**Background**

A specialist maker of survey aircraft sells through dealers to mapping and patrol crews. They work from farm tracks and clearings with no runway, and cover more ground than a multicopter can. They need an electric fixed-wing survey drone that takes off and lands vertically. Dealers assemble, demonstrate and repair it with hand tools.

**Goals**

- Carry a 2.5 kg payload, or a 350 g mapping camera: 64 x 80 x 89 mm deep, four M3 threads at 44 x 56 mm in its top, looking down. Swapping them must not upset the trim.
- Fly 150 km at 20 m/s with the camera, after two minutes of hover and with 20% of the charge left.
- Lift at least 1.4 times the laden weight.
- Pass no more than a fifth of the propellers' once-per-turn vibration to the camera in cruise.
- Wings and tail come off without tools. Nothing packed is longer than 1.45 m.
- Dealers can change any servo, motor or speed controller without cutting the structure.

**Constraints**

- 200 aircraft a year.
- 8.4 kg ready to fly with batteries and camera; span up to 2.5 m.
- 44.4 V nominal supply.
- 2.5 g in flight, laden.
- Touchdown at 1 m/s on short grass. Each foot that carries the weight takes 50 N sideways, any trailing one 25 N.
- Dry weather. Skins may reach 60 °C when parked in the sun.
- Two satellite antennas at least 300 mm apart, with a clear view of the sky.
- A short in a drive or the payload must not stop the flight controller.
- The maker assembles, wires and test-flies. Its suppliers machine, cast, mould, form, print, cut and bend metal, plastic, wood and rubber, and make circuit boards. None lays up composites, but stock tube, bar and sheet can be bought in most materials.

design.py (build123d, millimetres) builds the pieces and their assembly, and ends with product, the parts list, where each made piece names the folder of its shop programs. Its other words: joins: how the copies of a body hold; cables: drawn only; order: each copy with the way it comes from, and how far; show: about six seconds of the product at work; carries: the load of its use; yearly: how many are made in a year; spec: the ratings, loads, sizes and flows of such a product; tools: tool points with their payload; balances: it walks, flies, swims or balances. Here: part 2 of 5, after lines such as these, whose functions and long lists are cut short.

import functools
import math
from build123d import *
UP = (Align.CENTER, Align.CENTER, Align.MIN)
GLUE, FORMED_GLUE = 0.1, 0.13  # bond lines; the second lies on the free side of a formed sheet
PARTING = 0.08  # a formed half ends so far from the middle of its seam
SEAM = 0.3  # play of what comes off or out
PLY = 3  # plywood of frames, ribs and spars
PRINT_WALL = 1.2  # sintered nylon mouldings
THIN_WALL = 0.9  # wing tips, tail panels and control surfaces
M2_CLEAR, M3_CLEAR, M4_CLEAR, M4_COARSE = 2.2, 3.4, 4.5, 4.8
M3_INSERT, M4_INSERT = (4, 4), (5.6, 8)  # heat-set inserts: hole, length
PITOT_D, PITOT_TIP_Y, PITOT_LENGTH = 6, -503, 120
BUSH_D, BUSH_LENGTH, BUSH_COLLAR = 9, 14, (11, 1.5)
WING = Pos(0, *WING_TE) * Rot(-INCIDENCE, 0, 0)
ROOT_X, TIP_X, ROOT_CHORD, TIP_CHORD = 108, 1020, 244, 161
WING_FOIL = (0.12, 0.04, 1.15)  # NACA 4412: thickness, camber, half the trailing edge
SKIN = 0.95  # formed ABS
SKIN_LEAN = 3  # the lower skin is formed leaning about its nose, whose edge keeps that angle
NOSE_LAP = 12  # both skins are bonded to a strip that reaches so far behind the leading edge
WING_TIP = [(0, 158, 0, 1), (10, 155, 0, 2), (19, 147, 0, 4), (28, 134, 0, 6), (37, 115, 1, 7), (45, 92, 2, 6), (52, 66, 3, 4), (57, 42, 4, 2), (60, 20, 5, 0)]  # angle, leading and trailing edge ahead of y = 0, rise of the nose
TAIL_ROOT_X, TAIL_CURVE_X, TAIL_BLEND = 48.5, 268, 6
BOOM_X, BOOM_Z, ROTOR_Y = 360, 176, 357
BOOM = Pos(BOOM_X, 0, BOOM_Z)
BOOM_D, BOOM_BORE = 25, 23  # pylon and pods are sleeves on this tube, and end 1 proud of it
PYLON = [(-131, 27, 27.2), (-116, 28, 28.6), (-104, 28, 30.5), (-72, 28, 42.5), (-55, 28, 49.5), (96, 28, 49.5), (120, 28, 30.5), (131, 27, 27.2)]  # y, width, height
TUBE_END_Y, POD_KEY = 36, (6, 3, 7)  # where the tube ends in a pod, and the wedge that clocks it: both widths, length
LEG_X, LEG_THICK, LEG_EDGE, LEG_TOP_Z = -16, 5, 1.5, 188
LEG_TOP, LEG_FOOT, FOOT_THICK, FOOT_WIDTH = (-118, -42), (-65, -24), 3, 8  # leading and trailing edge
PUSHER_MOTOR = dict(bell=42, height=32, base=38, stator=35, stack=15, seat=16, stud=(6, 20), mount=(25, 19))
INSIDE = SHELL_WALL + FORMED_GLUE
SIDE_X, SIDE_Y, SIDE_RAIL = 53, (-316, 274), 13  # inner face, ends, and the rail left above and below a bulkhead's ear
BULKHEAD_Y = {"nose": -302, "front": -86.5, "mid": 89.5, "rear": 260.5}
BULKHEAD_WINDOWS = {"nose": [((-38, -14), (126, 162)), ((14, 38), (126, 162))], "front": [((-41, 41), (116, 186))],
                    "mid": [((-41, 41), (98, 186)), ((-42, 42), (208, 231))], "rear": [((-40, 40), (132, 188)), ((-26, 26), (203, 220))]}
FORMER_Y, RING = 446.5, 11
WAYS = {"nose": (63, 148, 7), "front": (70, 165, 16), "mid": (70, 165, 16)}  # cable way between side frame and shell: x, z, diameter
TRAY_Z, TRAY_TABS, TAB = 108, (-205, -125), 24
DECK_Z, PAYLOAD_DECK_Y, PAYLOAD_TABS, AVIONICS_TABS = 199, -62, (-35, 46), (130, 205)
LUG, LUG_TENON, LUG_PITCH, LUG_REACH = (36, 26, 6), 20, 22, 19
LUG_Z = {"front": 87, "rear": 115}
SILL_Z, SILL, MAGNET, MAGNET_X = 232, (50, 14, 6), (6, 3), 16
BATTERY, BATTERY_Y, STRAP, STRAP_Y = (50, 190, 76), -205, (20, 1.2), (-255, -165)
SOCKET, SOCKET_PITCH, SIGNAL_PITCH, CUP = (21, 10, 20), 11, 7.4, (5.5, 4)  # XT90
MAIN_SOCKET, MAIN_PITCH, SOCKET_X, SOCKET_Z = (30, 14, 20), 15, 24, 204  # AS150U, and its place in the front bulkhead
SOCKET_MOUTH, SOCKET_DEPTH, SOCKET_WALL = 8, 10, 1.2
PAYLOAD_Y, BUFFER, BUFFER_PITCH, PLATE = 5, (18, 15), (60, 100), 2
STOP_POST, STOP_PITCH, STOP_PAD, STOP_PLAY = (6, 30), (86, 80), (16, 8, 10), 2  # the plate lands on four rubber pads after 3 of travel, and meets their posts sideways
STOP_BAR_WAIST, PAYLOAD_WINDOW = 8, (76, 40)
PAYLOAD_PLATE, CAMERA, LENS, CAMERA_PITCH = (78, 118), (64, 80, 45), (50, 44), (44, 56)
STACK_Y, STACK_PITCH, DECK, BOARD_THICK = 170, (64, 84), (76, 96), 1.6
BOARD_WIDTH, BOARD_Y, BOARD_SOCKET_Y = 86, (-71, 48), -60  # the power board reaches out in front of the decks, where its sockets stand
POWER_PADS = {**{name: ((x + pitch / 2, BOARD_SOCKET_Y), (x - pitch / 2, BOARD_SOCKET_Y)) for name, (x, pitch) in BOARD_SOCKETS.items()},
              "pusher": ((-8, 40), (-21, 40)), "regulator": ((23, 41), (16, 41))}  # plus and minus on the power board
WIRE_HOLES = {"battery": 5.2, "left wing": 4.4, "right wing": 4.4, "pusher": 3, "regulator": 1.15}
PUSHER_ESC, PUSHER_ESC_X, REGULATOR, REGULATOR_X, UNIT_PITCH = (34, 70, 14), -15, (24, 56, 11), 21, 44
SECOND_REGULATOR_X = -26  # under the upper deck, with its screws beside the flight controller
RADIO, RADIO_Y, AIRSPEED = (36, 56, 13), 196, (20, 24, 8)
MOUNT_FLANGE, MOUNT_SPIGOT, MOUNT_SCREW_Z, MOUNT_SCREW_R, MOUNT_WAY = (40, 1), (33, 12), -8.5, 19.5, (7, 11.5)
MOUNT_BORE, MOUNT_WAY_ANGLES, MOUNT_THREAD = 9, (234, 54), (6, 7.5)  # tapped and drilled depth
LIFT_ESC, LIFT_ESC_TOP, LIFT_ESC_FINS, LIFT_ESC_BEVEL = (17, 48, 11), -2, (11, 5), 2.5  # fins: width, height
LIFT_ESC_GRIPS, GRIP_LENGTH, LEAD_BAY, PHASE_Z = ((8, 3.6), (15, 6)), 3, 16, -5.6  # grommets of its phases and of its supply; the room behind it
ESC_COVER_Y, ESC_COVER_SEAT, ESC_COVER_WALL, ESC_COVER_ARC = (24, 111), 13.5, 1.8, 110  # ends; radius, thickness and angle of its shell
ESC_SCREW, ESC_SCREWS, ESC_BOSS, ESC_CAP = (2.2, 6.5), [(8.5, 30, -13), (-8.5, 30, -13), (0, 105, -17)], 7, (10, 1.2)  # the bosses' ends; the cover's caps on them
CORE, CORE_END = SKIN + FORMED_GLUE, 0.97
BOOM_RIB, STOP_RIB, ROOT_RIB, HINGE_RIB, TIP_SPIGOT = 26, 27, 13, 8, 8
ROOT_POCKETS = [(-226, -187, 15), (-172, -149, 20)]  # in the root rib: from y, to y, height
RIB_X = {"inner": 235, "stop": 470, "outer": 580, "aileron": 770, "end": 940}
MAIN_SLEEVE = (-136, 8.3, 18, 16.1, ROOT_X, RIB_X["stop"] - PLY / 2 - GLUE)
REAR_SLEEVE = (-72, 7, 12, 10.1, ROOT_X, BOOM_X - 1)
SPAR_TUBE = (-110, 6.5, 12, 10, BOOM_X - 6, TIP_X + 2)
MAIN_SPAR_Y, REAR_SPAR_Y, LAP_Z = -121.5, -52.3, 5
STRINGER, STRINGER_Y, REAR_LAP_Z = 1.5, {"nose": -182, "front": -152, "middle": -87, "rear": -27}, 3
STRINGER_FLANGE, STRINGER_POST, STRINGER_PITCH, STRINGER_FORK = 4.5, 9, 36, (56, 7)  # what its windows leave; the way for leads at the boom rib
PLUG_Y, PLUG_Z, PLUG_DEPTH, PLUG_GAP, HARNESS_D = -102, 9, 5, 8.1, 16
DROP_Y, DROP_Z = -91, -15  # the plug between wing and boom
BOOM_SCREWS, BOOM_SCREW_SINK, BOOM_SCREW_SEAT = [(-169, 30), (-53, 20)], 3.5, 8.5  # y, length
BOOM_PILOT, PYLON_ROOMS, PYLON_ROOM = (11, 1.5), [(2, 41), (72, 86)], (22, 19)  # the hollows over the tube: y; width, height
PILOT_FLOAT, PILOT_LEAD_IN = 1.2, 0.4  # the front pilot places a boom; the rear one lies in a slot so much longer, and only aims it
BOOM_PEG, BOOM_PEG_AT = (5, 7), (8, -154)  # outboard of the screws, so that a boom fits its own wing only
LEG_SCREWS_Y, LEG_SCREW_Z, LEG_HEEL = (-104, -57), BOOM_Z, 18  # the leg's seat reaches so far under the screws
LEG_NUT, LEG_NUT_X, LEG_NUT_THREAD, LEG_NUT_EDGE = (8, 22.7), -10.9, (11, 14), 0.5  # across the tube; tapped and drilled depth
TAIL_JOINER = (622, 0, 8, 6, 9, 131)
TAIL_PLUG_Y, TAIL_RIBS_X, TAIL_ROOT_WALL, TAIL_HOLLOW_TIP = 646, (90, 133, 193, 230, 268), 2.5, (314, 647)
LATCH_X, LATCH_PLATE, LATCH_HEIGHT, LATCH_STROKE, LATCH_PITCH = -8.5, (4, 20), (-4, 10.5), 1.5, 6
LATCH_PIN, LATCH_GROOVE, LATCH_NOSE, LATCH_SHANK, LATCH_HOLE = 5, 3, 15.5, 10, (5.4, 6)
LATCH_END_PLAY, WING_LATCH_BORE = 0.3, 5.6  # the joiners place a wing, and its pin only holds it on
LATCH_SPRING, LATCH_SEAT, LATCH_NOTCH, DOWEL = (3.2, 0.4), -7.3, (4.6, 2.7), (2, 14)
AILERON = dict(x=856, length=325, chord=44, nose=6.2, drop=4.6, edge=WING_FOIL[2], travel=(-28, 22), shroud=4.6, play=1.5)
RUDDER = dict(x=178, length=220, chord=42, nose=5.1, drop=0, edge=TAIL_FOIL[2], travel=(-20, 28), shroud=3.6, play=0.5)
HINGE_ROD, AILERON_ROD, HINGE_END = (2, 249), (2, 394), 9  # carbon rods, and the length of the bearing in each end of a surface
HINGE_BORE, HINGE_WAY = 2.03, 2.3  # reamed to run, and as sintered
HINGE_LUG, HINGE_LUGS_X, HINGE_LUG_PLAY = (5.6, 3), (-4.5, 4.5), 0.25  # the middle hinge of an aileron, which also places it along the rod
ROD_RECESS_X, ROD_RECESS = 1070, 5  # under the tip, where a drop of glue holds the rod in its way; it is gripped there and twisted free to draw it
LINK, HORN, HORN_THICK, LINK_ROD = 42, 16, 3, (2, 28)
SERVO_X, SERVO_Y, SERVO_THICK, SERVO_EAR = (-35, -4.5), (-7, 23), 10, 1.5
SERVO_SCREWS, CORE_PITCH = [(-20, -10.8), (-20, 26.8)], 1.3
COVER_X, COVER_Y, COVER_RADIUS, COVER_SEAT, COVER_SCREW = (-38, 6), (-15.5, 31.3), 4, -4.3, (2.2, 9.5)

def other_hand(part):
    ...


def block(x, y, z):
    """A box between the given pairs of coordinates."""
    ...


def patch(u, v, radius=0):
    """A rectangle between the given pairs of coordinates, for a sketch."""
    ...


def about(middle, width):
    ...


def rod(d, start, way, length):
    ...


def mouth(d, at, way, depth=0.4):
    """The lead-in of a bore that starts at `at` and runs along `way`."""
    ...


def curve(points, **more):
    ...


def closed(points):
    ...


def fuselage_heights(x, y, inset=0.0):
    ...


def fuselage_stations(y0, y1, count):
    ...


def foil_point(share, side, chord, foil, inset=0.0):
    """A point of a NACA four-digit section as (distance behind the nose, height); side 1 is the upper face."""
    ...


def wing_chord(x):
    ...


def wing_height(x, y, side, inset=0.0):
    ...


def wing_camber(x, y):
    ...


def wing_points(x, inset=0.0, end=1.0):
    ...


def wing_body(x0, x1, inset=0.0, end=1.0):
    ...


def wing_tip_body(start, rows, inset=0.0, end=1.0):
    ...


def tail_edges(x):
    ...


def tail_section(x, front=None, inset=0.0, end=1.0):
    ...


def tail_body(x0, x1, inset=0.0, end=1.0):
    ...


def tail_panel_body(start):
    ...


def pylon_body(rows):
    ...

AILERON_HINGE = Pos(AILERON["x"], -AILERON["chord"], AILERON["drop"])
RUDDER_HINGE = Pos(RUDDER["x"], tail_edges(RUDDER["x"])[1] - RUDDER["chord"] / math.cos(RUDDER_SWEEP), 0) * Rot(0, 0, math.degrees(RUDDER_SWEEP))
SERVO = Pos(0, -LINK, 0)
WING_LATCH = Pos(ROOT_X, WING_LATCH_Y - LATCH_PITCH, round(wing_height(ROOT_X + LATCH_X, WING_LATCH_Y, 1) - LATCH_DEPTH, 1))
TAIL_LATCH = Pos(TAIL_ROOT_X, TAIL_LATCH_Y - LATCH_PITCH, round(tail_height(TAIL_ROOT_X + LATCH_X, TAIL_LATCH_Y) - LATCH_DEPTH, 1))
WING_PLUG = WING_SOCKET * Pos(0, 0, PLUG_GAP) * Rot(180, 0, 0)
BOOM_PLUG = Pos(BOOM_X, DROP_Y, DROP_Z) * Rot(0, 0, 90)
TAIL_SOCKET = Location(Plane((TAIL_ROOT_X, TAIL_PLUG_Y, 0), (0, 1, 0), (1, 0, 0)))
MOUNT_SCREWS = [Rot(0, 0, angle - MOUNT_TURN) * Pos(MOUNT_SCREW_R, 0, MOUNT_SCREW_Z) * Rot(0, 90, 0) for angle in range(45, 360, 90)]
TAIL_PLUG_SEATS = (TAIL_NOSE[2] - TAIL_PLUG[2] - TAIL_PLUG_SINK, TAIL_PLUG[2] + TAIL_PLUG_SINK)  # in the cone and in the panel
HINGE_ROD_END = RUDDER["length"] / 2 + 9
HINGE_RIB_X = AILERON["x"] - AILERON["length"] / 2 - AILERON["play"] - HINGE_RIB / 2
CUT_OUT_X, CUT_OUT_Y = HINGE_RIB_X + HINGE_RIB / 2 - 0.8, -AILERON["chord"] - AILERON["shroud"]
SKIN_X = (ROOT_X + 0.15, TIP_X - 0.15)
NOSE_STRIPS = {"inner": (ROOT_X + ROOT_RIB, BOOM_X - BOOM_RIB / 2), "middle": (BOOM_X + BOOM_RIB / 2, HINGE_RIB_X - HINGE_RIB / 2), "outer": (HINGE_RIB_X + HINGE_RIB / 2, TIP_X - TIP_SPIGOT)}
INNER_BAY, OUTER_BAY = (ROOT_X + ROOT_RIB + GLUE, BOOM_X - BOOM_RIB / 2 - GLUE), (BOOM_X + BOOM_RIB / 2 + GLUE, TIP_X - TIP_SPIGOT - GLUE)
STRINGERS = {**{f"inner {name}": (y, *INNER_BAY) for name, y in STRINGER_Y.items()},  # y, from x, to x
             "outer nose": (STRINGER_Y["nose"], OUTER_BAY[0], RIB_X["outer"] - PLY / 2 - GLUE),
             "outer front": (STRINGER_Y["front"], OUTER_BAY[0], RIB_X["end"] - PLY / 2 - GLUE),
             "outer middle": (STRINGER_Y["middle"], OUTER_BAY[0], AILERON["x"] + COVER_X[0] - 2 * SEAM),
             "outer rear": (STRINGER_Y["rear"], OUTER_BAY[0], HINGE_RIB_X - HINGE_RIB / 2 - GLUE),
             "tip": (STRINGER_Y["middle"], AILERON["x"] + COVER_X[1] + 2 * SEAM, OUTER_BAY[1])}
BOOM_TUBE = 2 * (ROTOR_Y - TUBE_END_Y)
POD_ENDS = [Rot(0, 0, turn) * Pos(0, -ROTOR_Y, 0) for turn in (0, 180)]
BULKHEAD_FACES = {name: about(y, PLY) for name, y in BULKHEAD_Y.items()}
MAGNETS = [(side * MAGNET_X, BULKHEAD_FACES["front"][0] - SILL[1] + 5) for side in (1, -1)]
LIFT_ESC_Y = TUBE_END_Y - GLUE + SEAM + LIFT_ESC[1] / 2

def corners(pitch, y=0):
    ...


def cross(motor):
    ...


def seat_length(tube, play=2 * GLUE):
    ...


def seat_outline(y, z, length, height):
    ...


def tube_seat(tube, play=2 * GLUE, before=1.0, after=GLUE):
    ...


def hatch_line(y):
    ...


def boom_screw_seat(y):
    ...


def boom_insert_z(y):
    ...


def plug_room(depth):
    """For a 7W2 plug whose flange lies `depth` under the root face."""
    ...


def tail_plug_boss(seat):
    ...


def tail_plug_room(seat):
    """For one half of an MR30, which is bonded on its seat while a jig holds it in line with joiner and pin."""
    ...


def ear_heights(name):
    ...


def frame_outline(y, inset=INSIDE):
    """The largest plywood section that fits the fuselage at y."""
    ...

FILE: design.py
def bulkhead(name):
    """Its ears pass through the side frames."""
    y, (low, high) = BULKHEAD_Y[name], ear_heights(name)
    with BuildPart() as plate:
        with BuildSketch(Plane.XZ.offset(-y)):
            add(frame_outline(y))
            add([patch((side * (SIDE_X - GLUE), side * 100), z) for side in (1, -1) for z in ((0, low), (high, 300))], mode=Mode.SUBTRACT)
            add([patch(*window, 7) for window in BULKHEAD_WINDOWS[name]], mode=Mode.SUBTRACT)
            if name == "nose":
                add(patch((-100, 100), (hatch_line(y) - 2, 300)), mode=Mode.SUBTRACT)
            if name in LUG_Z:
                add(patch(about(0, LUG_TENON + 2 * GLUE), about(LUG_Z[name] + LUG[2] / 2, LUG[2] + 2 * GLUE)), mode=Mode.SUBTRACT)
            if name in WAYS:
                x, z, d = WAYS[name]
                with Locations((x, z), (-x, z)):
                    Circle(d / 2, mode=Mode.SUBTRACT)
            if name == "front":
                add([patch(about(side * SOCKET_X, MAIN_SOCKET[0] + 2 * GLUE), about(SOCKET_Z, MAIN_SOCKET[1] + 2 * GLUE)) for side in (1, -1)], mode=Mode.SUBTRACT)
                add(patch(about(0, LUG_TENON + 2 * GLUE), about(SILL_Z - SILL[2] / 2, SILL[2] + 2 * GLUE)), mode=Mode.SUBTRACT)
        extrude(amount=PLY / 2, both=True)
    return plate.part


def make_nose_bulkhead():
    return bulkhead("nose")


def make_front_bulkhead():
    return bulkhead("front")


def make_mid_bulkhead():
    return bulkhead("mid")


def make_rear_bulkhead():
    return bulkhead("rear")


def make_tail_former():
    with BuildPart() as former:
        with BuildSketch(Plane.XZ.offset(-FORMER_Y)):
            add(frame_outline(FORMER_Y))
            add(frame_outline(FORMER_Y, RING), mode=Mode.SUBTRACT)
        extrude(amount=PLY / 2, both=True)
    return former.part


def make_front_keel():
    """Backs the belly seam and carries the battery tray."""
    ends, top = (BULKHEAD_FACES["nose"][1] + GLUE, BULKHEAD_FACES["front"][0] - GLUE), TRAY_Z - PLY
    with BuildPart() as keel:
        with BuildSketch(Plane.YZ):
            with BuildLine():
                low = Spline([(y, fuselage_heights(PLY / 2, y, INSIDE)[0]) for y in fuselage_stations(*ends, 7)])
                Polyline(low @ 0, (ends[0], top), (ends[1], top), low @ 1)
            make_face()
            add([patch(about(y, STRAP[0] + 2), about(top, 4)) for y in STRAP_Y], mode=Mode.SUBTRACT)
        extrude(amount=PLY / 2, both=True)
    return keel.part


def make_rear_keel():
    """Backs both seams of the rear fuselage."""
    ends = (BULKHEAD_FACES["rear"][1] + GLUE, FORMER_Y - PLY / 2 - GLUE)
    with BuildPart() as keel:
        with BuildSketch(Plane.YZ):
            for inset, mode in ((0, Mode.ADD), (RING, Mode.SUBTRACT)):
                stations = fuselage_stations(ends[0] + inset, ends[1] - inset, 6)
                with BuildLine():
                    low, high = [Spline([(y, fuselage_heights(PLY / 2, y, INSIDE + inset)[k]) for y in stations]) for k in (0, 1)]
                    Line(low @ 0, high @ 0)
                    Line(low @ 1, high @ 1)
                make_face(mode=mode)
        extrude(amount=PLY / 2, both=True)
    return keel.part


def shelf_outline(ends, tabs):
    with BuildSketch() as outline:
        add(patch(about(0, 2 * (SIDE_X - GLUE)), ends))
        add([patch(about(0, 2 * (SIDE_X + PLY)), about(y, TAB)) for y in tabs])
    return outline.sketch


def make_battery_tray():
    front, back = BULKHEAD_FACES["nose"][1] + GLUE, BULKHEAD_FACES["front"][0] - GLUE
    with BuildPart() as tray:
        with BuildSketch():
            add(shelf_outline((front, back), TRAY_TABS))
            for side in (1, -1):
                add(patch((side * (SIDE_X - 8), side * 60), (front - 1, front + 22)), mode=Mode.SUBTRACT)
                add([patch((side * BATTERY[0], side * 60), about(y, STRAP[0] + 2)) for y in STRAP_Y], mode=Mode.SUBTRACT)
                add([patch((side * 10, side * 38), about(y, 44), 8) for y in (-268, -208, -128)], mode=Mode.SUBTRACT)
        extrude(amount=-PLY)
    return tray.part


def make_payload_deck():
    with BuildPart() as deck:
        with BuildSketch():
            add(shelf_outline((PAYLOAD_DECK_Y, BULKHEAD_FACES["mid"][0] - GLUE), PAYLOAD_TABS))
            add(patch(about(0, PAYLOAD_WINDOW[0]), about(PAYLOAD_Y, PAYLOAD_WINDOW[1]), 12), mode=Mode.SUBTRACT)
            with Locations(*corners(BUFFER_PITCH, PAYLOAD_Y)):
                Circle(M4_CLEAR / 2, mode=Mode.SUBTRACT)
            with Locations(*corners(STOP_PITCH, PAYLOAD_Y)):
                Circle(M3_CLEAR / 2, mode=Mode.SUBTRACT)
        extrude(amount=-PLY)
    return deck.part


def make_avionics_deck():
    front = BULKHEAD_FACES["mid"][1] + GLUE
    with BuildPart() as deck:
        with BuildSketch():
            add(shelf_outline((front, BULKHEAD_FACES["rear"][0] - GLUE), AVIONICS_TABS))
            add([patch((-42, 42), (front - 10, front + 28), 8), patch((-40, 40), (138, 162), 8)], mode=Mode.SUBTRACT)  # cable ways
            with Locations(*corners(STACK_PITCH, STACK_Y), *[(0, RADIO_Y + side * UNIT_PITCH / 2) for side in (-1, 1)]):
                Circle(M3_CLEAR / 2, mode=Mode.SUBTRACT)
        extrude(amount=-PLY)
    return deck.part


def make_stack_deck():
    """Carries the flight controller and the second servo regulator on one level, the pusher's controller and the first regulator on another."""
    with BuildPart() as deck:
        with BuildSketch():
            RectangleRounded(*DECK, 5)
            RectangleRounded(44, 24, 6, mode=Mode.SUBTRACT)
            with Locations(*corners(STACK_PITCH), *[(x, side * UNIT_PITCH / 2) for x in (PUSHER_ESC_X, REGULATOR_X, SECOND_REGULATOR_X) for side in (-1, 1)]):
                Circle(M3_CLEAR / 2, mode=Mode.SUBTRACT)
        extrude(amount=PLATE)
    return deck.part


def make_power_board():
    with BuildPart() as board:
        with BuildSketch():
            add(patch(about(0, BOARD_WIDTH), BOARD_Y, 5))
            with Locations(*corners(STACK_PITCH)):
                Circle(1.6, mode=Mode.SUBTRACT)
            for name, poles in POWER_PADS.items():
                with Locations(*poles):
                    Circle(WIRE_HOLES[name] / 2, mode=Mode.SUBTRACT)
        extrude(amount=BOARD_THICK)
    return board.part


def make_payload_plate():
    """Its four eyes go round the stop posts, so that it stays captive without its dampers."""
    with BuildPart() as plate:
        with BuildSketch():
            RectangleRounded(*PAYLOAD_PLATE, 9)
            with GridLocations(1, STOP_PITCH[1], 1, 2):
                SlotCenterToCenter(STOP_PITCH[0], STOP_PAD[0])
            with Locations(*corners(STOP_PITCH)):
                Circle(STOP_POST[0] / 2 + STOP_PLAY, mode=Mode.SUBTRACT)
            RectangleRounded(30, 76, 10, mode=Mode.SUBTRACT)
            with Locations(*corners(BUFFER_PITCH)):
                Circle(M4_CLEAR / 2, mode=Mode.SUBTRACT)
            with Locations(*corners(CAMERA_PITCH)):
                Circle(M3_CLEAR / 2, mode=Mode.SUBTRACT)
        extrude(amount=-PLATE)
    return plate.part


def make_stop_bar():
    """Ties the feet of two stop posts, and carries their pads."""
    with BuildPart() as bar:
        with BuildSketch():
            Rectangle(STOP_BAR_WAIST, STOP_PITCH[1])
            with GridLocations(1, STOP_PITCH[1], 1, 2):
                Circle(STOP_PAD[0] / 2)
                Circle(M3_CLEAR / 2, mode=Mode.SUBTRACT)
        extrude(amount=-PLATE)
    return bar.part


def make_stop_pad():
    """Rubber of 50 Shore A, about 40 N/mm: after a touchdown at 1 m/s the full payload is caught 6.7 down, with 27 N on a damper, and the camera alone 4."""
    return tube(*STOP_PAD)


def make_hatch_lug():
    with BuildPart() as lug:
        with BuildSketch():
            add(patch(about(0, LUG[0]), (0, LUG[1])))
            add(patch(about(0, LUG_TENON), (-PLY, 0)))
            add(patch((-5, 5), (6, LUG[1] + 5), 4), mode=Mode.SUBTRACT)
            with Locations(*[(side * LUG_PITCH / 2, LUG_REACH) for side in (1, -1)]):
                Circle(M3_INSERT[0] / 2, mode=Mode.SUBTRACT)
        extrude(amount=LUG[2])
        chamfer(lug.faces().sort_by(Axis.Y)[0].edges(), 0.4)
    return lug.part


def make_hatch_sill():
    with BuildPart() as sill:
        with BuildSketch():
            add(patch(about(0, SILL[0]), (-SILL[1], 0)))
            add(patch(about(0, LUG_TENON), (0, PLY)))
        extrude(amount=-SILL[2])
        chamfer(sill.faces().sort_by(Axis.Y)[-1].edges(), 0.4)
        add([rod(MAGNET[0] + GLUE, (x, y - BULKHEAD_FACES["front"][0], 0), (0, 0, -1), MAGNET[1]) for x, y in MAGNETS], mode=Mode.SUBTRACT)
    return sill.part


def make_nose_bush():
    with BuildPart() as bush:
        Cylinder(BUSH_COLLAR[0] / 2, BUSH_COLLAR[1], align=UP)
        with Locations((0, 0, 1 - BUSH_LENGTH)):
            Cylinder(BUSH_D / 2, BUSH_LENGTH - 1, align=UP)
        chamfer(bush.edges().filter_by(GeomType.CIRCLE).sort_by(Axis.Z)[0], 0.4)
        Hole((PITOT_D + GLUE) / 2)
    return bush.part


def make_pusher_mount():
    """The firewall: 19 x 25 cross for the motor, two ways for wires and cooling air, four radial M3 threads."""
    with BuildPart() as mount:
        with BuildSketch():
            Circle(MOUNT_FLANGE[0] / 2)
        extrude(amount=-MOUNT_FLANGE[1])
        with BuildSketch(Plane.XY.offset(-MOUNT_FLANGE[1])):
            Circle(MOUNT_SPIGOT[0] / 2)
        extrude(amount=-MOUNT_SPIGOT[1])
        chamfer(mount.edges().filter_by(GeomType.CIRCLE).sort_by(Axis.Z)[0], 0.5)
        Hole(MOUNT_BORE / 2)
        with Locations(*cross(PUSHER_MOTOR)):
            Hole(M3_CLEAR / 2)
        with Locations(*[Rot(0, 0, angle) * Pos(MOUNT_WAY[1], 0) for angle in MOUNT_WAY_ANGLES]):
            Hole(MOUNT_WAY[0] / 2)
        for screw in MOUNT_SCREWS:
            start = (0, 0, MOUNT_SPIGOT[0] / 2 - MOUNT_SCREW_R)
            add([screw * rod(3, start, (0, 0, -1), MOUNT_THREAD[0]), screw * rod(2.5, start, (0, 0, -1), MOUNT_THREAD[1])], mode=Mode.SUBTRACT)
    return mount.part


def make_foot():
    with BuildPart() as foot:
        with BuildSketch():
            SlotOverall(LEG_FOOT[1] - LEG_FOOT[0] + 5, FOOT_WIDTH, rotation=90)
        extrude(amount=FOOT_THICK)
    return foot.part


# Wings

def cover_outline(gap=0.0):
    return patch((COVER_X[0] - gap, COVER_X[1] + gap), (COVER_Y[0] - gap, COVER_Y[1] + gap), COVER_RADIUS + gap)


def skin_points(x, side, inset=0.0, count=12):
    """One face of the wing from its nose to its trailing edge."""
    points = [foil_point(1 - math.cos(math.pi / 2 * k / count), side, wing_chord(x), WING_FOIL, inset) for k in range(count + 1)]
    nose = side * PARTING - (side < 0) * (SKIN - inset) * math.tan(math.radians(SKIN_LEAN))
    return [(x, min(y - wing_chord(x), 0) if k < count else 0, z if k else nose) for k, (y, z) in enumerate(points)]


def skin_holes(side):
    """x, y and diameter of the holes over and under the boom rib."""
    peg = [(BOOM_X + BOOM_PEG_AT[0], BOOM_PEG_AT[1], BOOM_PEG[0] + 2 * SEAM)] * (side < 0)
    return [(BOOM_X, y, BOOM_SCREW_SEAT if side > 0 else BOOM_PILOT[0] + 2 * SEAM) for y, _ in BOOM_SCREWS] + peg


def skin_openings(side):
    """Those of the lower skin, by what they are for."""
    return {} if side > 0 else {"servo cover": Pos(AILERON["x"], -AILERON["chord"] - LINK) * cover_outline(0.2),
                                "boom plug": patch(about(BOOM_X, SOCKET[1] + 2), about(DROP_Y, SOCKET[0] + 2), 2)}


@functools.cache
def skin(side):
    sections = []
    for x in SKIN_X:
        outer, inner = skin_points(x, side), skin_points(x, side, SKIN)
        sections.append(Wire([curve(outer), Edge.make_line(outer[-1], inner[-1]), curve(inner[::-1]), Edge.make_line(inner[0], outer[0])]))
    with BuildPart() as panel:
        add(Solid.make_loft(sections, ruled=True))
        with BuildSketch():
            add(patch((CUT_OUT_X, TIP_X + 10), (CUT_OUT_Y, 10), 1))
            for x, y, d in skin_holes(side):
                with Locations((x, y)):
                    Circle(d / 2)
            for opening in skin_openings(side).values():
                add(opening)
        extrude(amount=30, both=True, mode=Mode.SUBTRACT)
    return panel.part


def make_left_upper_skin():
    return skin(1)


def make_left_lower_skin():
    return skin(-1)


def make_right_upper_skin():
    return other_hand(skin(1))


def make_right_lower_skin():
    return other_hand(skin(-1))


@functools.cache
def nose_strip(name):
    """Lies in the leading edge between two sintered ribs, and laps the seam of the skins."""
    x0, x1 = NOSE_STRIPS[name]
    with BuildPart() as strip:
        with BuildSketch():
            Polygon((x0 + SEAM, NOSE_LAP - wing_chord(x0)), (x0 + SEAM, -ROOT_CHORD), (x1 - SEAM, -ROOT_CHORD), (x1 - SEAM, NOSE_LAP - wing_chord(x1)), align=None)
        extrude(amount=20, both=True)
        add(wing_body(x0, x1, CORE, CORE_END), mode=Mode.INTERSECT)
        add(wing_body(x0, x1, CORE + THIN_WALL, 0.88), mode=Mode.SUBTRACT)
    return strip.part


def make_left_inner_nose_strip():
    return nose_strip("inner")


def make_right_inner_nose_strip():
    return other_hand(nose_strip("inner"))


def make_left_middle_nose_strip():
    return nose_strip("middle")


def make_right_middle_nose_strip():
    return other_hand(nose_strip("middle"))


def make_left_outer_nose_strip():
    return nose_strip("outer")


def make_right_outer_nose_strip():
    return other_hand(nose_strip("outer"))


def rib_outline(x, thick):
    return Face(closed([point[1:] for point in wing_points(x + thick / 2, CORE, CORE_END)]))


def lightening(x, y0, y1, height):
    """A slot along the camber line of the rib at x."""
    a, b = Vector(y0 + height / 2, wing_camber(x, y0 + height / 2)), Vector(y1 - height / 2, wing_camber(x, y1 - height / 2))
    with BuildSketch() as slot:
        SlotCenterPoint((a + b) / 2, b, height)
    return slot.sketch


def lap_height(y):
    return REAR_LAP_Z if y == STRINGER_Y["rear"] else LAP_Z


def rib(x, thick=PLY):
    """Half-lapped over spars and stringers, with the holes of the tubes that reach it and a way for the cables."""
    chord, (nose, front, middle, _) = wing_chord(x), STRINGER_Y.values()
    webs = [(MAIN_SPAR_Y, PLY), (REAR_SPAR_Y, PLY), *((y, STRINGER) for y, x0, x1 in STRINGERS.values() if x0 < x < x1)]
    with BuildPart() as plate:
        with BuildSketch(Plane.YZ):
            add(rib_outline(x, thick))
            if x > CUT_OUT_X:
                add(patch((REAR_SPAR_Y - PLY / 2 - GLUE, 10), (-20, 30)), mode=Mode.SUBTRACT)
            if any(x0 < x < x1 for x0, x1 in NOSE_STRIPS.values()):
                add(patch((-ROOT_CHORD, NOSE_LAP + SEAM - chord), (-20, 30)), mode=Mode.SUBTRACT)
            add([patch(about(y, web + 2 * GLUE), (-20, lap_height(y))) for y, web in webs], mode=Mode.SUBTRACT)
            for carbon_tube in (MAIN_SLEEVE, REAR_SLEEVE, SPAR_TUBE):
                y, z, d, _, x0, x1 = carbon_tube
                if x0 < x < x1:
                    add(seat_outline(y, z, seat_length(carbon_tube), d + 2 * GLUE), mode=Mode.SUBTRACT)
            add(lightening(x, max(nose, NOSE_LAP - chord) + 5, front - 5, round(0.05 * chord)) if x < CUT_OUT_X else [], mode=Mode.SUBTRACT)
            add(lightening(x, front + 5, MAIN_SPAR_Y - 6, round(0.05 * chord)) if x > RIB_X["stop"] else [], mode=Mode.SUBTRACT)
            add(lightening(x, middle + 5, REAR_SPAR_Y - 7, 8) if x > BOOM_X else lightening(x, MAIN_SPAR_Y + 5, middle - 4, 12), mode=Mode.SUBTRACT)
        extrude(amount=thick / 2, both=True)
    return plate.part


def make_inner_rib():
    return rib(RIB_X["inner"])


def make_stop_rib():
    """Carries the end of the main sleeve, and hands it the spar tube's load; its web stops the main joiner. Either side takes the sleeve."""
    (y, z, d, *_), half = MAIN_SLEEVE, STOP_RIB / 2
    with BuildPart() as collar:
        add(rib(RIB_X["stop"], STOP_RIB))
        add(block((-half, half), (y - d / 2 - 4, SPAR_TUBE[0] + SPAR_TUBE[2] / 2 + 3), (-20, 30)), mode=Mode.INTERSECT)
        for side in (1, -1):
            at, way = (side * half, y, z), (-side, 0, 0)
            add([rod(d + 2 * GLUE, at, way, half - PLY / 2), mouth(d + 2 * GLUE, at, way), mouth(SPAR_TUBE[2] + 2 * GLUE, (side * half, *SPAR_TUBE[:2]), way)], mode=Mode.SUBTRACT)
    with BuildPart() as stop:
        add([rib(RIB_X["stop"]), collar.part])
    return stop.part


def make_outer_rib():
    return rib(RIB_X["outer"])


def make_aileron_rib():
    return rib(RIB_X["aileron"])


def make_end_rib():
    return rib(RIB_X["end"])


def make_hinge_rib():
    with BuildPart() as hinge:
        add(rib(HINGE_RIB_X, HINGE_RIB))
        add(rod(HINGE_BORE, (-HINGE_RIB, -AILERON["chord"], AILERON["drop"]), (1, 0, 0), 2 * HINGE_RIB), mode=Mode.SUBTRACT)
        add([mouth(HINGE_BORE, (side * HINGE_RIB / 2, -AILERON["chord"], AILERON["drop"]), (-side, 0, 0)) for side in (1, -1)], mode=Mode.SUBTRACT)
    return hinge.part


def web_heights(x, y, thick):
    return [side * min(side * wing_height(x, face, side, CORE) for face in about(y, thick)) for side in (-1, 1)]


def web_laps(y, x0, x1):
    """Place and thickness of what crosses a spar or stringer."""
    laps = [(x, PLY) for x in RIB_X.values() if y < REAR_SPAR_Y or x < CUT_OUT_X] + [(HINGE_RIB_X, HINGE_RIB)]
    laps += [(RIB_X["stop"], STOP_RIB)] * (y == MAIN_SPAR_Y) + [(AILERON["x"] + x, HINGE_LUG[1]) for x in HINGE_LUGS_X if y == REAR_SPAR_Y]
    return sorted(lap for lap in laps if x0 < lap[0] < x1)


def web_outline(y, x0, x1, thick):
    stations = [x0 + (x1 - x0) * k / 5 for k in range(6)]
    with BuildSketch() as outline:
        with BuildLine():
            low, high = [Spline([(x, web_heights(x, y, thick)[k]) for x in stations]) for k in (0, 1)]
            Line(low @ 0, high @ 0)
            Line(low @ 1, high @ 1)
        make_face()
        add([patch(about(x, width + 2 * GLUE), (lap_height(y) - GLUE, 30)) for x, width in web_laps(y, x0, x1)], mode=Mode.SUBTRACT)
    return outline.sketch

def spar(y, x0, x1):
    with BuildPart() as web:
        with BuildSketch(Plane.XZ):
            add(web_outline(y, x0, x1, PLY))
        extrude(amount=PLY / 2, both=True)
    return web.part


def make_inner_spar():
    return spar(MAIN_SPAR_Y, *INNER_BAY)


def make_outer_spar():
    return spar(MAIN_SPAR_Y, *OUTER_BAY)


def make_inner_rear_spar():
    return spar(REAR_SPAR_Y, *INNER_BAY)


def make_rear_spar():
    return spar(REAR_SPAR_Y, *OUTER_BAY)


def stringer(name):
    """Bonded to both skins, with a row of windows between the ribs. The middle ones are forked at the boom rib, where the leads cross them."""
    (y, x0, x1), (fork, opening) = STRINGERS[name], STRINGER_FORK
    forks = {"inner middle": [x1], "outer middle": [x0]}.get(name, [])
    posts = [x0 + fork * (x0 in forks), *(x for x, _ in web_laps(y, x0, x1)), x1 - fork * (x1 in forks)]
    with BuildPart() as web:
        with BuildSketch(Plane.XZ):
            add(web_outline(y, x0, x1, STRINGER))
            add([seat_outline(x, round(wing_camber(x, y)), 2 * fork, opening) for x in forks], mode=Mode.SUBTRACT)
            for start, end in zip(posts, posts[1:]):
                count = round((end - start) / STRINGER_PITCH)
                pitch = (end - start - STRINGER_POST) / count
                for x in (start + STRINGER_POST / 2 + (k + 0.5) * pitch for k in range(count)):
                    low, high = web_heights(x, y, STRINGER)
                    if high - low > 3 * STRINGER_FLANGE:
                        add(seat_outline(x, (low + high) / 2, pitch - STRINGER_POST, round(high - low - 2 * STRINGER_FLANGE)), mode=Mode.SUBTRACT)
        extrude(amount=STRINGER / 2, both=True)
    return web.part


def make_inner_nose_stringer():
    return stringer("inner nose")


def make_inner_front_stringer():
    return stringer("inner front")


def make_inner_middle_stringer():
    return stringer("inner middle")


def make_inner_rear_stringer():
    return stringer("inner rear")


def make_outer_nose_stringer():
    return stringer("outer nose")


def make_outer_front_stringer():
    return stringer("outer front")


def make_outer_middle_stringer():
    return stringer("outer middle")


def make_outer_rear_stringer():
    return stringer("outer rear")


def make_tip_stringer():
    return stringer("tip")


def latch_pin_seat():
    with BuildPart() as seat:
        add([rod(LATCH_PIN + GLUE, (0, 0, 0), (1, 0, 0), LATCH_SHANK), mouth(LATCH_PIN + GLUE, (0, 0, 0), (1, 0, 0))])
    return seat.part


@functools.cache
def make_left_root_rib():
    with BuildPart() as root:
        add(wing_body(ROOT_X, ROOT_X + ROOT_RIB, CORE, CORE_END))
        with BuildSketch(Plane.YZ.offset(ROOT_X + 2)):
            for pocket in ROOT_POCKETS:
                add(lightening(ROOT_X, *pocket))
        extrude(amount=ROOT_RIB, mode=Mode.SUBTRACT)
        add([tube_seat(MAIN_SLEEVE), tube_seat(REAR_SLEEVE)], mode=Mode.SUBTRACT)
        add([mouth(seat_length(sleeve), (ROOT_X, *sleeve[:2]), (1, 0, 0)) for sleeve in (MAIN_SLEEVE, REAR_SLEEVE)], mode=Mode.SUBTRACT)
        add([WING_PLUG * plug_room(PLUG_GAP - PLUG_DEPTH), WING_LATCH * latch_pin_seat()], mode=Mode.SUBTRACT)
    return root.part


def make_right_root_rib():
    return other_hand(make_left_root_rib())


def socket_room(gap, heights):
    return block(about(0, SOCKET[0] + 2 * gap), about(0, SOCKET[1] + 2 * gap), heights)


def make_boom_rib():
    """Joins sleeves and spar tube, and holds the boom's socket. Two pilots reach through the skin; the boom is screwed against them."""
    with BuildPart() as pockets:
        for side in (1, -1):
            with BuildSketch(Plane.YZ.offset(side * BOOM_RIB / 2)):
                add(Face(closed([point[1:] for point in wing_points(BOOM_X + BOOM_RIB / 2, CORE + 1.6, 0.88)])))
                add([patch(about(MAIN_SPAR_Y, PLY + 2), (-20, 30)), patch(about(DROP_Y, SOCKET[0] + 4), (-20, 30))], mode=Mode.SUBTRACT)
                add([patch(about(y, d + 3), (-20, 30)) for y, _, d, *_ in (MAIN_SLEEVE, REAR_SLEEVE, SPAR_TUBE)], mode=Mode.SUBTRACT)
                add([patch(about(y, BOOM_SCREW_SEAT + 3), (-20, 30)) for y, _ in BOOM_SCREWS], mode=Mode.SUBTRACT)
            extrude(amount=-side * (BOOM_RIB / 2 - 1.5))
    with BuildPart() as pilot:
        Cylinder(BOOM_PILOT[0] / 2, BOOM_PILOT[1] + 3, align=UP)
        chamfer(pilot.edges().filter_by(GeomType.CIRCLE).sort_by(Axis.Z)[0], PILOT_LEAD_IN)
    with BuildPart() as saddle:
        with BuildSketch(Plane.YZ):
            add(rib_outline(BOOM_X, BOOM_RIB))
            add([lightening(BOOM_X, -206, -180, 11), lightening(BOOM_X, DROP_Y - 10, DROP_Y + 10, 13)], mode=Mode.SUBTRACT)
        extrude(amount=BOOM_RIB / 2, both=True)
        with Locations((-BOOM_X, 0, 0)):
            add([tube_seat(MAIN_SLEEVE), tube_seat(SPAR_TUBE, before=10)], mode=Mode.SUBTRACT)
        for side in (1, -1):  # a web between the two seats stops the rear joiner
            with BuildSketch(Plane.YZ.offset(side * BOOM_RIB / 2)):
                add(seat_outline(*REAR_SLEEVE[:2], seat_length(REAR_SLEEVE), REAR_SLEEVE[2] + 2 * GLUE))
            extrude(amount=-side * (REAR_SLEEVE[5] + GLUE - BOOM_X + BOOM_RIB / 2), mode=Mode.SUBTRACT)
            add(mouth(seat_length(REAR_SLEEVE), (side * BOOM_RIB / 2, *REAR_SLEEVE[:2]), (-side, 0, 0)), mode=Mode.SUBTRACT)
            add(rod(BOOM_PEG[0] + 2 * SEAM, (side * BOOM_PEG_AT[0], BOOM_PEG_AT[1], 0), (0, 0, -1), 10), mode=Mode.SUBTRACT)
        add(pockets.part, mode=Mode.SUBTRACT)
        add(Pos(-BOOM_X, 0, 0) * BOOM_PLUG * socket_room(GLUE, (0, SOCKET[2])), mode=Mode.SUBTRACT)
        for (y, _), clear in zip(BOOM_SCREWS, (M4_CLEAR, M4_COARSE)):
            add(Pos(0, y, boom_insert_z(y)) * pilot.part)
            add([rod(clear, (0, y, -20), (0, 0, 1), 50), rod(BOOM_SCREW_SEAT, (0, y, boom_screw_seat(y)), (0, 0, 1), 10)], mode=Mode.SUBTRACT)
    return saddle.part


@functools.cache
def make_left_wing_tip():
    hinge = (TIP_X, -AILERON["chord"], AILERON["drop"])
    with BuildPart() as spigot:
        with BuildSketch(Plane.YZ.offset(TIP_X + 1)):
            add(rib_outline(TIP_X, 0))
        extrude(amount=-TIP_SPIGOT - 1)
        split(bisect_by=Plane.XZ.offset(-REAR_SPAR_Y - PLY / 2))
    with BuildPart() as room:
        add(wing_tip_body(TIP_X + 2, WING_TIP[:6], THIN_WALL + 0.1, 0.86))
        add(rod(6, hinge, (1, 0, 0), HINGE_END), mode=Mode.SUBTRACT)
        add(block((ROD_RECESS_X - 4, ROD_RECESS_X + 40), about(hinge[1], ROD_RECESS + 2 * PRINT_WALL), (-10, hinge[2] + ROD_RECESS / 2 + PRINT_WALL)), mode=Mode.SUBTRACT)
    with BuildPart() as tip:
        add(wing_tip_body(TIP_X, WING_TIP))
        add(spigot.part)
        add(room.part, mode=Mode.SUBTRACT)
        with BuildSketch(Plane.YZ.offset(TIP_X + 3)):
            add([lightening(TIP_X, -152, -126, 10), lightening(TIP_X, -100, -58, 10)])
        extrude(amount=-TIP_SPIGOT - 4, mode=Mode.SUBTRACT)
        add([tube_seat(SPAR_TUBE, after=1), rod(HINGE_BORE, hinge, (1, 0, 0), HINGE_END + 1)], mode=Mode.SUBTRACT)
        add([mouth(HINGE_BORE, hinge, (1, 0, 0)), mouth(HINGE_BORE, (TIP_X + HINGE_END, *hinge[1:]), (-1, 0, 0), 1)], mode=Mode.SUBTRACT)
        add(rod(HINGE_WAY, (ROD_RECESS_X, *hinge[1:]), (-1, 0, 0), 5), mode=Mode.SUBTRACT)
        with BuildSketch(Plane.YZ.offset(ROD_RECESS_X)):
            with Locations((hinge[1], hinge[2] - ROD_RECESS)):
                SlotCenterToCenter(2 * ROD_RECESS, ROD_RECESS, rotation=90)
        extrude(amount=40, mode=Mode.SUBTRACT)
    return tip.part


def make_right_wing_tip():
    return other_hand(make_left_wing_tip())


def servo_room():
    """The pocket of a servo that lies flat with its ears on the middle plane, open to the underside."""
    with BuildPart() as room:
        with BuildSketch(Plane.XY.offset(SERVO_EAR / 2)):
            add(cover_outline(0.2))
        extrude(amount=-15)
        with BuildSketch():
            add(patch((SERVO_X[0] - 0.2, 3), (SERVO_Y[0] - 0.2, SERVO_Y[1] + 0.2)))
        extrude(amount=SERVO_THICK / 2 + GLUE)
        add([rod(1.75, (x, y, 0), (0, 0, 1), COVER_SEAT + COVER_SCREW[1] + 0.5) for x, y in SERVO_SCREWS])
    return room.part


@functools.cache
def make_left_servo_frame():
    """Its two lugs reach over the rear spar and are the aileron's middle hinge."""
    servo, (_, hinge_y, hinge_z), back = AILERON_HINGE * SERVO, AILERON_HINGE.position, REAR_SPAR_Y + PLY / 2 + GLUE
    top = round(wing_height(AILERON["x"], back, 1, CORE + SEAM), 1)
    x, z = (AILERON["x"] + COVER_X[0], AILERON["x"] + COVER_X[1]), AILERON["drop"] + SERVO_EAR / 2
    with BuildPart() as frame:
        add(wing_body(*x, CORE, CORE_END))
        add(block((x[0] - 1, x[1] + 1), (SPAR_TUBE[0] + SPAR_TUBE[2] / 2 + GLUE, REAR_SPAR_Y - PLY / 2 - GLUE), (z, 30)), mode=Mode.INTERSECT)
        with BuildSketch(*[Plane.YZ.offset(AILERON["x"] + lug) for lug in HINGE_LUGS_X]):
            Polygon((back - 6, LAP_Z), (back, LAP_Z), (back, hinge_z - 1.6), (hinge_y, hinge_z - 1.6), (hinge_y, hinge_z + 1.2), (back, top), (back - 6, top), align=None)
            with Locations((hinge_y, hinge_z)):
                Circle(HINGE_LUG[0] / 2)
                Circle(HINGE_BORE / 2, mode=Mode.SUBTRACT)
        extrude(amount=HINGE_LUG[1] / 2, both=True)
        add([AILERON_HINGE * mouth(HINGE_BORE, (lug + side * HINGE_LUG[1] / 2, 0, 0), (-side, 0, 0)) for lug in HINGE_LUGS_X for side in (1, -1)], mode=Mode.SUBTRACT)
        add(servo * servo_room(), mode=Mode.SUBTRACT)
        add(servo * block((SERVO_X[0] + 3, 0), (SERVO_Y[0] + 3, SERVO_Y[1] - 3), (0, 20)), mode=Mode.SUBTRACT)
    return frame.part


def make_right_servo_frame():
    return other_hand(make_left_servo_frame())


def servo_cover(outer, inner, servo):
    """A piece of the lower skin on two bosses, which press the servo's ears into their seat."""
    with BuildPart() as plate:
        with BuildSketch(Plane.XY.offset(-SERVO_EAR / 2)):
            add(cover_outline())
        extrude(amount=-15)
    with BuildPart() as room:
        add(inner)
        add([servo * rod(6.8, (x, y, 0), (0, 0, -1), 15) for x, y in SERVO_SCREWS], mode=Mode.SUBTRACT)
    with BuildPart() as cover:
        add(servo * plate.part)
        add(outer, mode=Mode.INTERSECT)
        add(room.part, mode=Mode.SUBTRACT)
        add(servo * block(about(0, HORN_THICK + 1.6), (-9, 9), (-20, 0)), mode=Mode.SUBTRACT)
        for x, y in SERVO_SCREWS:
            add([servo * rod(2.4, (x, y, 0), (0, 0, -1), 15), servo * rod(4.7, (x, y, COVER_SEAT), (0, 0, -1), 15)], mode=Mode.SUBTRACT)
    return cover.part


@functools.cache
def make_left_wing_cover():
    x = about(AILERON["x"], 120)
    return servo_cover(wing_body(*x), wing_body(*x, SKIN, CORE_END), AILERON_HINGE * SERVO)


def make_right_wing_cover():
    return other_hand(make_left_wing_cover())


def surface_outline(sizes, inset=0.0):
    """A round nose about the hinge and two straight faces to the trailing edge."""
    radius, touch, ends = sizes["nose"] - inset, [], []
    for side in (1, -1):
        edge = Vector(sizes["chord"], side * sizes["edge"] - sizes["drop"])
        turn = math.atan2(edge.Y, edge.X) + side * math.acos(sizes["nose"] / edge.length)
        normal = Vector(math.cos(turn), math.sin(turn))
        touch.append(normal * radius)
        ends.append(touch[-1] + (edge - normal * sizes["nose"]) * (0.8 if inset else 1))
    return Face(Wire([Edge.make_three_point_arc(touch[0], (-radius, 0), touch[1]), *Wire.make_polygon([touch[1], ends[1], ends[0], touch[0]], close=False).edges()]))


def surface(sizes, middle_hinge=False):
    """Hollow, with solid ends that turn on the rod and a horn under its middle."""
    half, notch = sizes["length"] / 2, HINGE_LUG[1] + 2 * HINGE_LUG_PLAY
    with BuildPart() as room:
        with BuildSketch(Plane.YZ):
            add(surface_outline(sizes, THIN_WALL))
        extrude(amount=half - 2, both=True)
        add([rod(HINGE_ROD[0] + 3.4, (side * half, 0, 0), (-side, 0, 0), HINGE_END) for side in (1, -1)], mode=Mode.SUBTRACT)
        add([block(sorted((side * half, side * (half - HINGE_END))), (-10, 0), (-10, 10)) for side in (1, -1)], mode=Mode.SUBTRACT)
        add(block(about(0, HORN_THICK), (-10, 50), (-10, 10)), mode=Mode.SUBTRACT)
        if middle_hinge:
            add(block((HINGE_LUGS_X[0] - notch, HINGE_LUGS_X[1] + notch), (-10, 4.8), (-10, 10)), mode=Mode.SUBTRACT)
    with BuildPart() as flap:
        with BuildSketch(Plane.YZ):
            add(surface_outline(sizes))
        extrude(amount=half, both=True)
        with BuildSketch(Plane.YZ):
            Polygon((2.6, -4), (-2.3, -HORN + 1), (1.6, -HORN - 1.9), (17, -3.5), align=None)
            with Locations((0, -HORN)):
                Circle(3)
        extrude(amount=HORN_THICK / 2, both=True)
        add(room.part, mode=Mode.SUBTRACT)
        add([rod(HINGE_BORE, (-half, 0, 0), (1, 0, 0), 2 * half), rod(HINGE_WAY, (-half / 2, 0, 0), (1, 0, 0), half)], mode=Mode.SUBTRACT)
        add([mouth(HINGE_BORE, (side * x, 0, 0), (way * side, 0, 0), lead_in) for side in (1, -1) for x, way, lead_in in ((half, -1, 0.4), (half - HINGE_END, 1, 1))], mode=Mode.SUBTRACT)
        add(rod(4.5, (-half, 8, -sizes["drop"] * 8 / sizes["chord"]), (1, 0, 0), 2 * half), mode=Mode.SUBTRACT)  # lets the powder out
        add(rod(M2_CLEAR, (-5, 0, -HORN), (1, 0, 0), 10), mode=Mode.SUBTRACT)
        if middle_hinge:
            with BuildSketch(*[Plane.YZ.offset(lug) for lug in HINGE_LUGS_X]):
                Circle(HINGE_LUG[0] / 2 + 2 * SEAM)
                add(patch((-10, 0), (-10, 10)))
            extrude(amount=notch / 2, both=True, mode=Mode.SUBTRACT)
    return flap.part


def make_aileron():
    return surface(AILERON, middle_hinge=True)


def make_latch_plate():
    """Its top is the release button; the lower edge of its hole stands in the pin's groove."""
    with BuildPart() as plate:
        with BuildSketch(Plane.YZ) as outline:
            add(patch(about(0, LATCH_PLATE[1]), LATCH_HEIGHT))
            fillet(outline.vertices().group_by(Axis.Y)[-1], 1.5)
            fillet(outline.vertices().group_by(Axis.Y)[0], 0.5)
            add(patch(about(0, LATCH_NOTCH[0]), (LATCH_HEIGHT[0] - 2, LATCH_NOTCH[1]), 0.8), mode=Mode.SUBTRACT)
            with Locations((-LATCH_PITCH, (LATCH_HOLE[1] - LATCH_GROOVE) / 2 - 0.1)):
                SlotOverall(LATCH_HOLE[1], LATCH_HOLE[0], rotation=90, mode=Mode.SUBTRACT)
            with Locations((LATCH_PITCH, LATCH_STROKE / 2)):
                SlotOverall(DOWEL[0] + LATCH_STROKE + 0.1, DOWEL[0] + 0.1, rotation=90, mode=Mode.SUBTRACT)
        extrude(amount=LATCH_PLATE[0] / 2, both=True)
    return plate.part


def latch_pin_profile():
    """Radius and height, from the nose down: lead-in cone, groove, and a shank with a groove for the glue."""
    r, groove = LATCH_PIN / 2, about(-LATCH_X, LATCH_PLATE[0] + 2 * LATCH_END_PLAY)
    return [(1, LATCH_NOSE), (r, LATCH_NOSE - 3.5), (r, groove[1]), (LATCH_GROOVE / 2, groove[1]), (LATCH_GROOVE / 2, groove[0]), (r, groove[0]),
            (r, -4), (r - 0.4, -4), (r - 0.4, -6), (r, -6), (r, 0.3 - LATCH_SHANK), (r - 0.3, -LATCH_SHANK)]


def make_latch_pin():
    with BuildPart() as pin:
        with BuildSketch(Plane.XZ):
            Polygon((0, -LATCH_SHANK), *latch_pin_profile()[::-1], (0, LATCH_NOSE), align=None)
        revolve(axis=Axis.Z)
    return pin.part


def make_latch_spring():
    return tube(LATCH_SPRING[0], LATCH_SPRING[0] - 2 * LATCH_SPRING[1], LATCH_NOTCH[1] - LATCH_SEAT)


# Tail

@functools.cache
def make_left_tail_panel():
    """Its origin lies on the hinge of the ruddervator."""
    y, z, d, _, _, x1 = TAIL_JOINER
    start, half, servo = TAIL_ROOT_X + TAIL_ROOT_WALL, RUDDER["length"] / 2 + RUDDER["play"], RUDDER_HINGE * SERVO
    with BuildPart() as ribs:
        for x in TAIL_RIBS_X:
            with BuildSketch(Plane.YZ.offset(x)):
                add(patch((500, 760), (-15, 15)))
                add(patch((tail_edges(x)[1] - RUDDER["chord"] - 40, tail_edges(x)[1] - RUDDER["chord"] - 14), (-3.6, 3.6), 3), mode=Mode.SUBTRACT)
                add(patch((tail_edges(x)[0] + 10, tail_edges(x)[0] + 26), (-2.5, 2.5), 2.4), mode=Mode.SUBTRACT)
            extrude(amount=THIN_WALL)
    with BuildPart() as room:
        add(Solid.make_loft([tail_section(x, front, THIN_WALL, 0.86) for x, front in ((start, None), (TAIL_CURVE_X + 6, tail_edges(TAIL_CURVE_X + 6)[0] + 1.5), TAIL_HOLLOW_TIP)], ruled=True))
        add(RUDDER_HINGE * block((-half - 1, half + 10), (-RUDDER["nose"] - 1.5, 60), (-15, 15)), mode=Mode.SUBTRACT)
        add(RUDDER_HINGE * block((-200, 0), (-2.4, 2.4), (-15, 15)), mode=Mode.SUBTRACT)
        add(ribs.part, mode=Mode.SUBTRACT)
        add([rod(d + 2.4, (TAIL_ROOT_X, y, z), (1, 0, 0), x1 + 1.5 - TAIL_ROOT_X), block((TAIL_ROOT_X, x1), about(y, 1.2), (-15, 15))], mode=Mode.SUBTRACT)
        add(TAIL_LATCH * rod(LATCH_PIN + 3, (0, 0, 0), (1, 0, 0), LATCH_SHANK + 1.5), mode=Mode.SUBTRACT)
        add(tail_plug_boss(TAIL_PLUG_SEATS[1]), mode=Mode.SUBTRACT)
        add(servo * block((COVER_X[0] + 1, COVER_X[1] - 1), (COVER_Y[0] + 0.5, COVER_Y[1] + 10), (0, 15)), mode=Mode.SUBTRACT)
    with BuildPart() as panel:
        add(tail_panel_body(TAIL_ROOT_X))
        add(room.part, mode=Mode.SUBTRACT)
        add(RUDDER_HINGE * rod(2 * RUDDER["nose"] + 0.8, (-half, 0, 0), (1, 0, 0), 2 * half), mode=Mode.SUBTRACT)
        add(RUDDER_HINGE * block((-half, half), (-RUDDER["shroud"], 60), (-15, 15)), mode=Mode.SUBTRACT)
        add(RUDDER_HINGE * rod(HINGE_ROD[0] + GLUE, (HINGE_ROD_END, 0, 0), (-1, 0, 0), 300), mode=Mode.SUBTRACT)
        add(servo * servo_room(), mode=Mode.SUBTRACT)
        add([tube_seat(TAIL_JOINER, GLUE), mouth(d + GLUE, (TAIL_ROOT_X, y, z), (1, 0, 0)), TAIL_LATCH * latch_pin_seat()], mode=Mode.SUBTRACT)
        add(TAIL_SOCKET * tail_plug_room(TAIL_PLUG_SEATS[1]), mode=Mode.SUBTRACT)
        add([rod(size, (TAIL_ROOT_X - 1, at, 0), (1, 0, 0), TAIL_ROOT_WALL + 2) for at, size in ((565, 9), (681, 4))], mode=Mode.SUBTRACT)  # let the powder out
    with BuildPart() as about_hinge:
        add(RUDDER_HINGE.inverse() * panel.part)
    return about_hinge.part


def make_right_tail_panel():
    return other_hand(make_left_tail_panel())


@functools.cache
def make_left_tail_cover():
    x = about(RUDDER["x"], 120)
    return servo_cover(tail_body(*x), tail_body(*x, THIN_WALL, 0.86), RUDDER_HINGE * SERVO)


def make_right_tail_cover():
    return other_hand(make_left_tail_cover())


def make_ruddervator():
    return surface(RUDDER)


# Booms

def pod_key():
    (wide, narrow, length), start = POD_KEY, TUBE_END_Y - 1
    with BuildPart() as key:
        with BuildSketch(Plane.XY.offset(BOOM_BORE / 2 - 1.5)):
            Polygon((-wide / 2, start), (wide / 2, start), (narrow / 2, start + length), (-narrow / 2, start + length), align=None)
        extrude(amount=4)
    return key.part


def controller_window():
    """Through the underside of pod and tube, with a bay behind the controller in which its leads bend."""
    width, (front, back) = about(0, LIFT_ESC[0] + 2 * SEAM), about(LIFT_ESC_Y, LIFT_ESC[1] + 2 * SEAM)
    with BuildPart() as window:
        with BuildSketch(Plane.XY.offset(LIFT_ESC_TOP)) as outline:
            add(patch(width, (front, back + LEAD_BAY)))
            fillet(outline.vertices().group_by(Axis.Y)[-1], 4)
        extrude(amount=-BOOM_D)
    return window.part


def cover_sector(thick, gap=0.0):
    """What lies under the seat of a controller's cover."""
    with BuildPart() as sector:
        with BuildSketch(Plane(Rot(0, -(ESC_COVER_ARC / 2 + 4 * gap), 0) * Location(Plane.YZ))):
            add(patch((ESC_COVER_Y[0] - gap, ESC_COVER_Y[1] + gap), (-ESC_COVER_SEAT - thick, -ESC_COVER_SEAT)))
        revolve(axis=Axis.Y, revolution_arc=ESC_COVER_ARC + 8 * gap)
    return sector.part


@functools.cache
def make_left_boom_tube():
    """Runs from pod to pod. Its supplier cuts the notches for the pods' keys, the windows of controllers and plug, and the holes of the leg's nuts and the covers' rear screws."""
    with BuildPart() as boom:
        with BuildSketch(Plane.XZ):
            Circle(BOOM_D / 2)
            Circle(BOOM_BORE / 2, mode=Mode.SUBTRACT)
        extrude(amount=BOOM_TUBE / 2, both=True)
        for end in POD_ENDS:
            add([end * pod_key(), end * controller_window(), end * rod(ESC_SCREW[0] + 0.2, ESC_SCREWS[-1], (0, 0, 1), BOOM_D / 2)], mode=Mode.SUBTRACT)
        with BuildSketch(Plane(BOOM.inverse() * WING * BOOM_PLUG)):
            RectangleRounded(SOCKET[0] + 2, SOCKET[1] + 2, 2)
        extrude(amount=6, both=True, mode=Mode.SUBTRACT)
        add([rod(d, (0, y, 0), (way, 0, 0), BOOM_D) for y in LEG_SCREWS_Y for d, way in ((M4_CLEAR, -1), (LEG_NUT[0] + GLUE, 1))], mode=Mode.SUBTRACT)
    return boom.part


def make_right_boom_tube():
    return other_hand(make_left_boom_tube())


def make_leg_nut():
    """Lies across the tube: its tapped end bears on the inboard wall, and the other is bonded in the outboard one."""
    with BuildPart() as nut:
        Cylinder(LEG_NUT[0] / 2, LEG_NUT[1], align=(Align.CENTER, Align.CENTER, Align.MAX))
        chamfer(nut.edges().filter_by(GeomType.CIRCLE).sort_by(Axis.Z)[-1], LEG_NUT_EDGE)
        add([rod(d, (0, 0, 0), (0, 0, -1), depth) for d, depth in zip((4, 3.3), LEG_NUT_THREAD)], mode=Mode.SUBTRACT)
    return nut.part


@functools.cache
def make_left_pylon():
    """A sleeve round the middle of the tube, which the leg's screws clock: it beds on the wing, and has the leg's seat on its inboard side."""
    wing, flat, bore = BOOM.inverse() * WING, LEG_X + LEG_THICK / 2, BOOM_D + 2 * GLUE
    with BuildPart() as leg_seat:
        with BuildSketch(Plane.YZ):
            add(Pos(0, -BOOM_Z) * leg_outline())
            offset(amount=-LEG_EDGE)
        extrude(amount=flat - 1)
        with BuildSketch(Plane.XZ):
            Polygon((flat - 2, -LEG_HEEL), (flat + 3, -LEG_HEEL), (-2, -BOOM_D / 2), (-2, BOOM_D), (flat - 2, BOOM_D), align=None)
        extrude(amount=ROTOR_Y, both=True, mode=Mode.INTERSECT)
    with BuildPart() as peg:
        with Locations((BOOM_X + BOOM_PEG_AT[0], BOOM_PEG_AT[1], round(wing_height(BOOM_X, BOOM_PEG_AT[1], -1)) - 2)):
            Cylinder(BOOM_PEG[0] / 2, BOOM_PEG[1] + 2, align=UP)
        chamfer(peg.edges().sort_by(Axis.Z)[-1], 1)
    with BuildPart() as pylon:
        add(pylon_body(PYLON))
        add(wing * block(about(BOOM_X, 40), (-260, -wing_chord(BOOM_X) + 12), (-3, 40)), mode=Mode.SUBTRACT)
        add([wing * block(about(BOOM_X, 40), (-260, 10), (0, 40)), wing * wing_body(*about(BOOM_X, 40), -0.02)], mode=Mode.SUBTRACT)
        add([leg_seat.part, wing * peg.part])
        add(rod(bore, (0, -ROTOR_Y, 0), (0, 1, 0), 2 * ROTOR_Y), mode=Mode.SUBTRACT)
        add([mouth(bore, (0, y, 0), (0, -y, 0), 0.3) for y in (PYLON[0][0], PYLON[-1][0])], mode=Mode.SUBTRACT)
        add([block(about(0, PYLON_ROOM[0]), ends, (0, PYLON_ROOM[1])) for ends in PYLON_ROOMS], mode=Mode.SUBTRACT)
        add([wing * BOOM_PLUG * socket_room(GLUE, (-5, SOCKET_MOUTH)), wing * BOOM_PLUG * socket_room(0.5, (SOCKET_MOUTH, SOCKET[2]))], mode=Mode.SUBTRACT)
        for (y, _), slot in zip(BOOM_SCREWS, (0, PILOT_FLOAT)):
            seat = wing * Pos(BOOM_X, y, boom_insert_z(y))
            add(seat * rod(M4_INSERT[0], (0, 0, 0), (0, 0, -1), M4_INSERT[1] + 4), mode=Mode.SUBTRACT)
            with BuildSketch(Plane(seat * Rot(0, 0, 90))):
                add(seat_outline(0, 0, BOOM_PILOT[0] + SEAM + slot, BOOM_PILOT[0] + SEAM))
            extrude(amount=5, mode=Mode.SUBTRACT)
        add(block((-20, flat), (LEG_TOP[0] - 0.5, LEG_TOP[1] + 5), (-20, LEG_TOP_Z - BOOM_Z + GLUE)), mode=Mode.SUBTRACT)
        add([rod(M4_CLEAR, (0, y, 0), (-1, 0, 0), BOOM_D) for y in LEG_SCREWS_Y], mode=Mode.SUBTRACT)
    return pylon.part


def make_right_pylon():
    return other_hand(make_left_pylon())
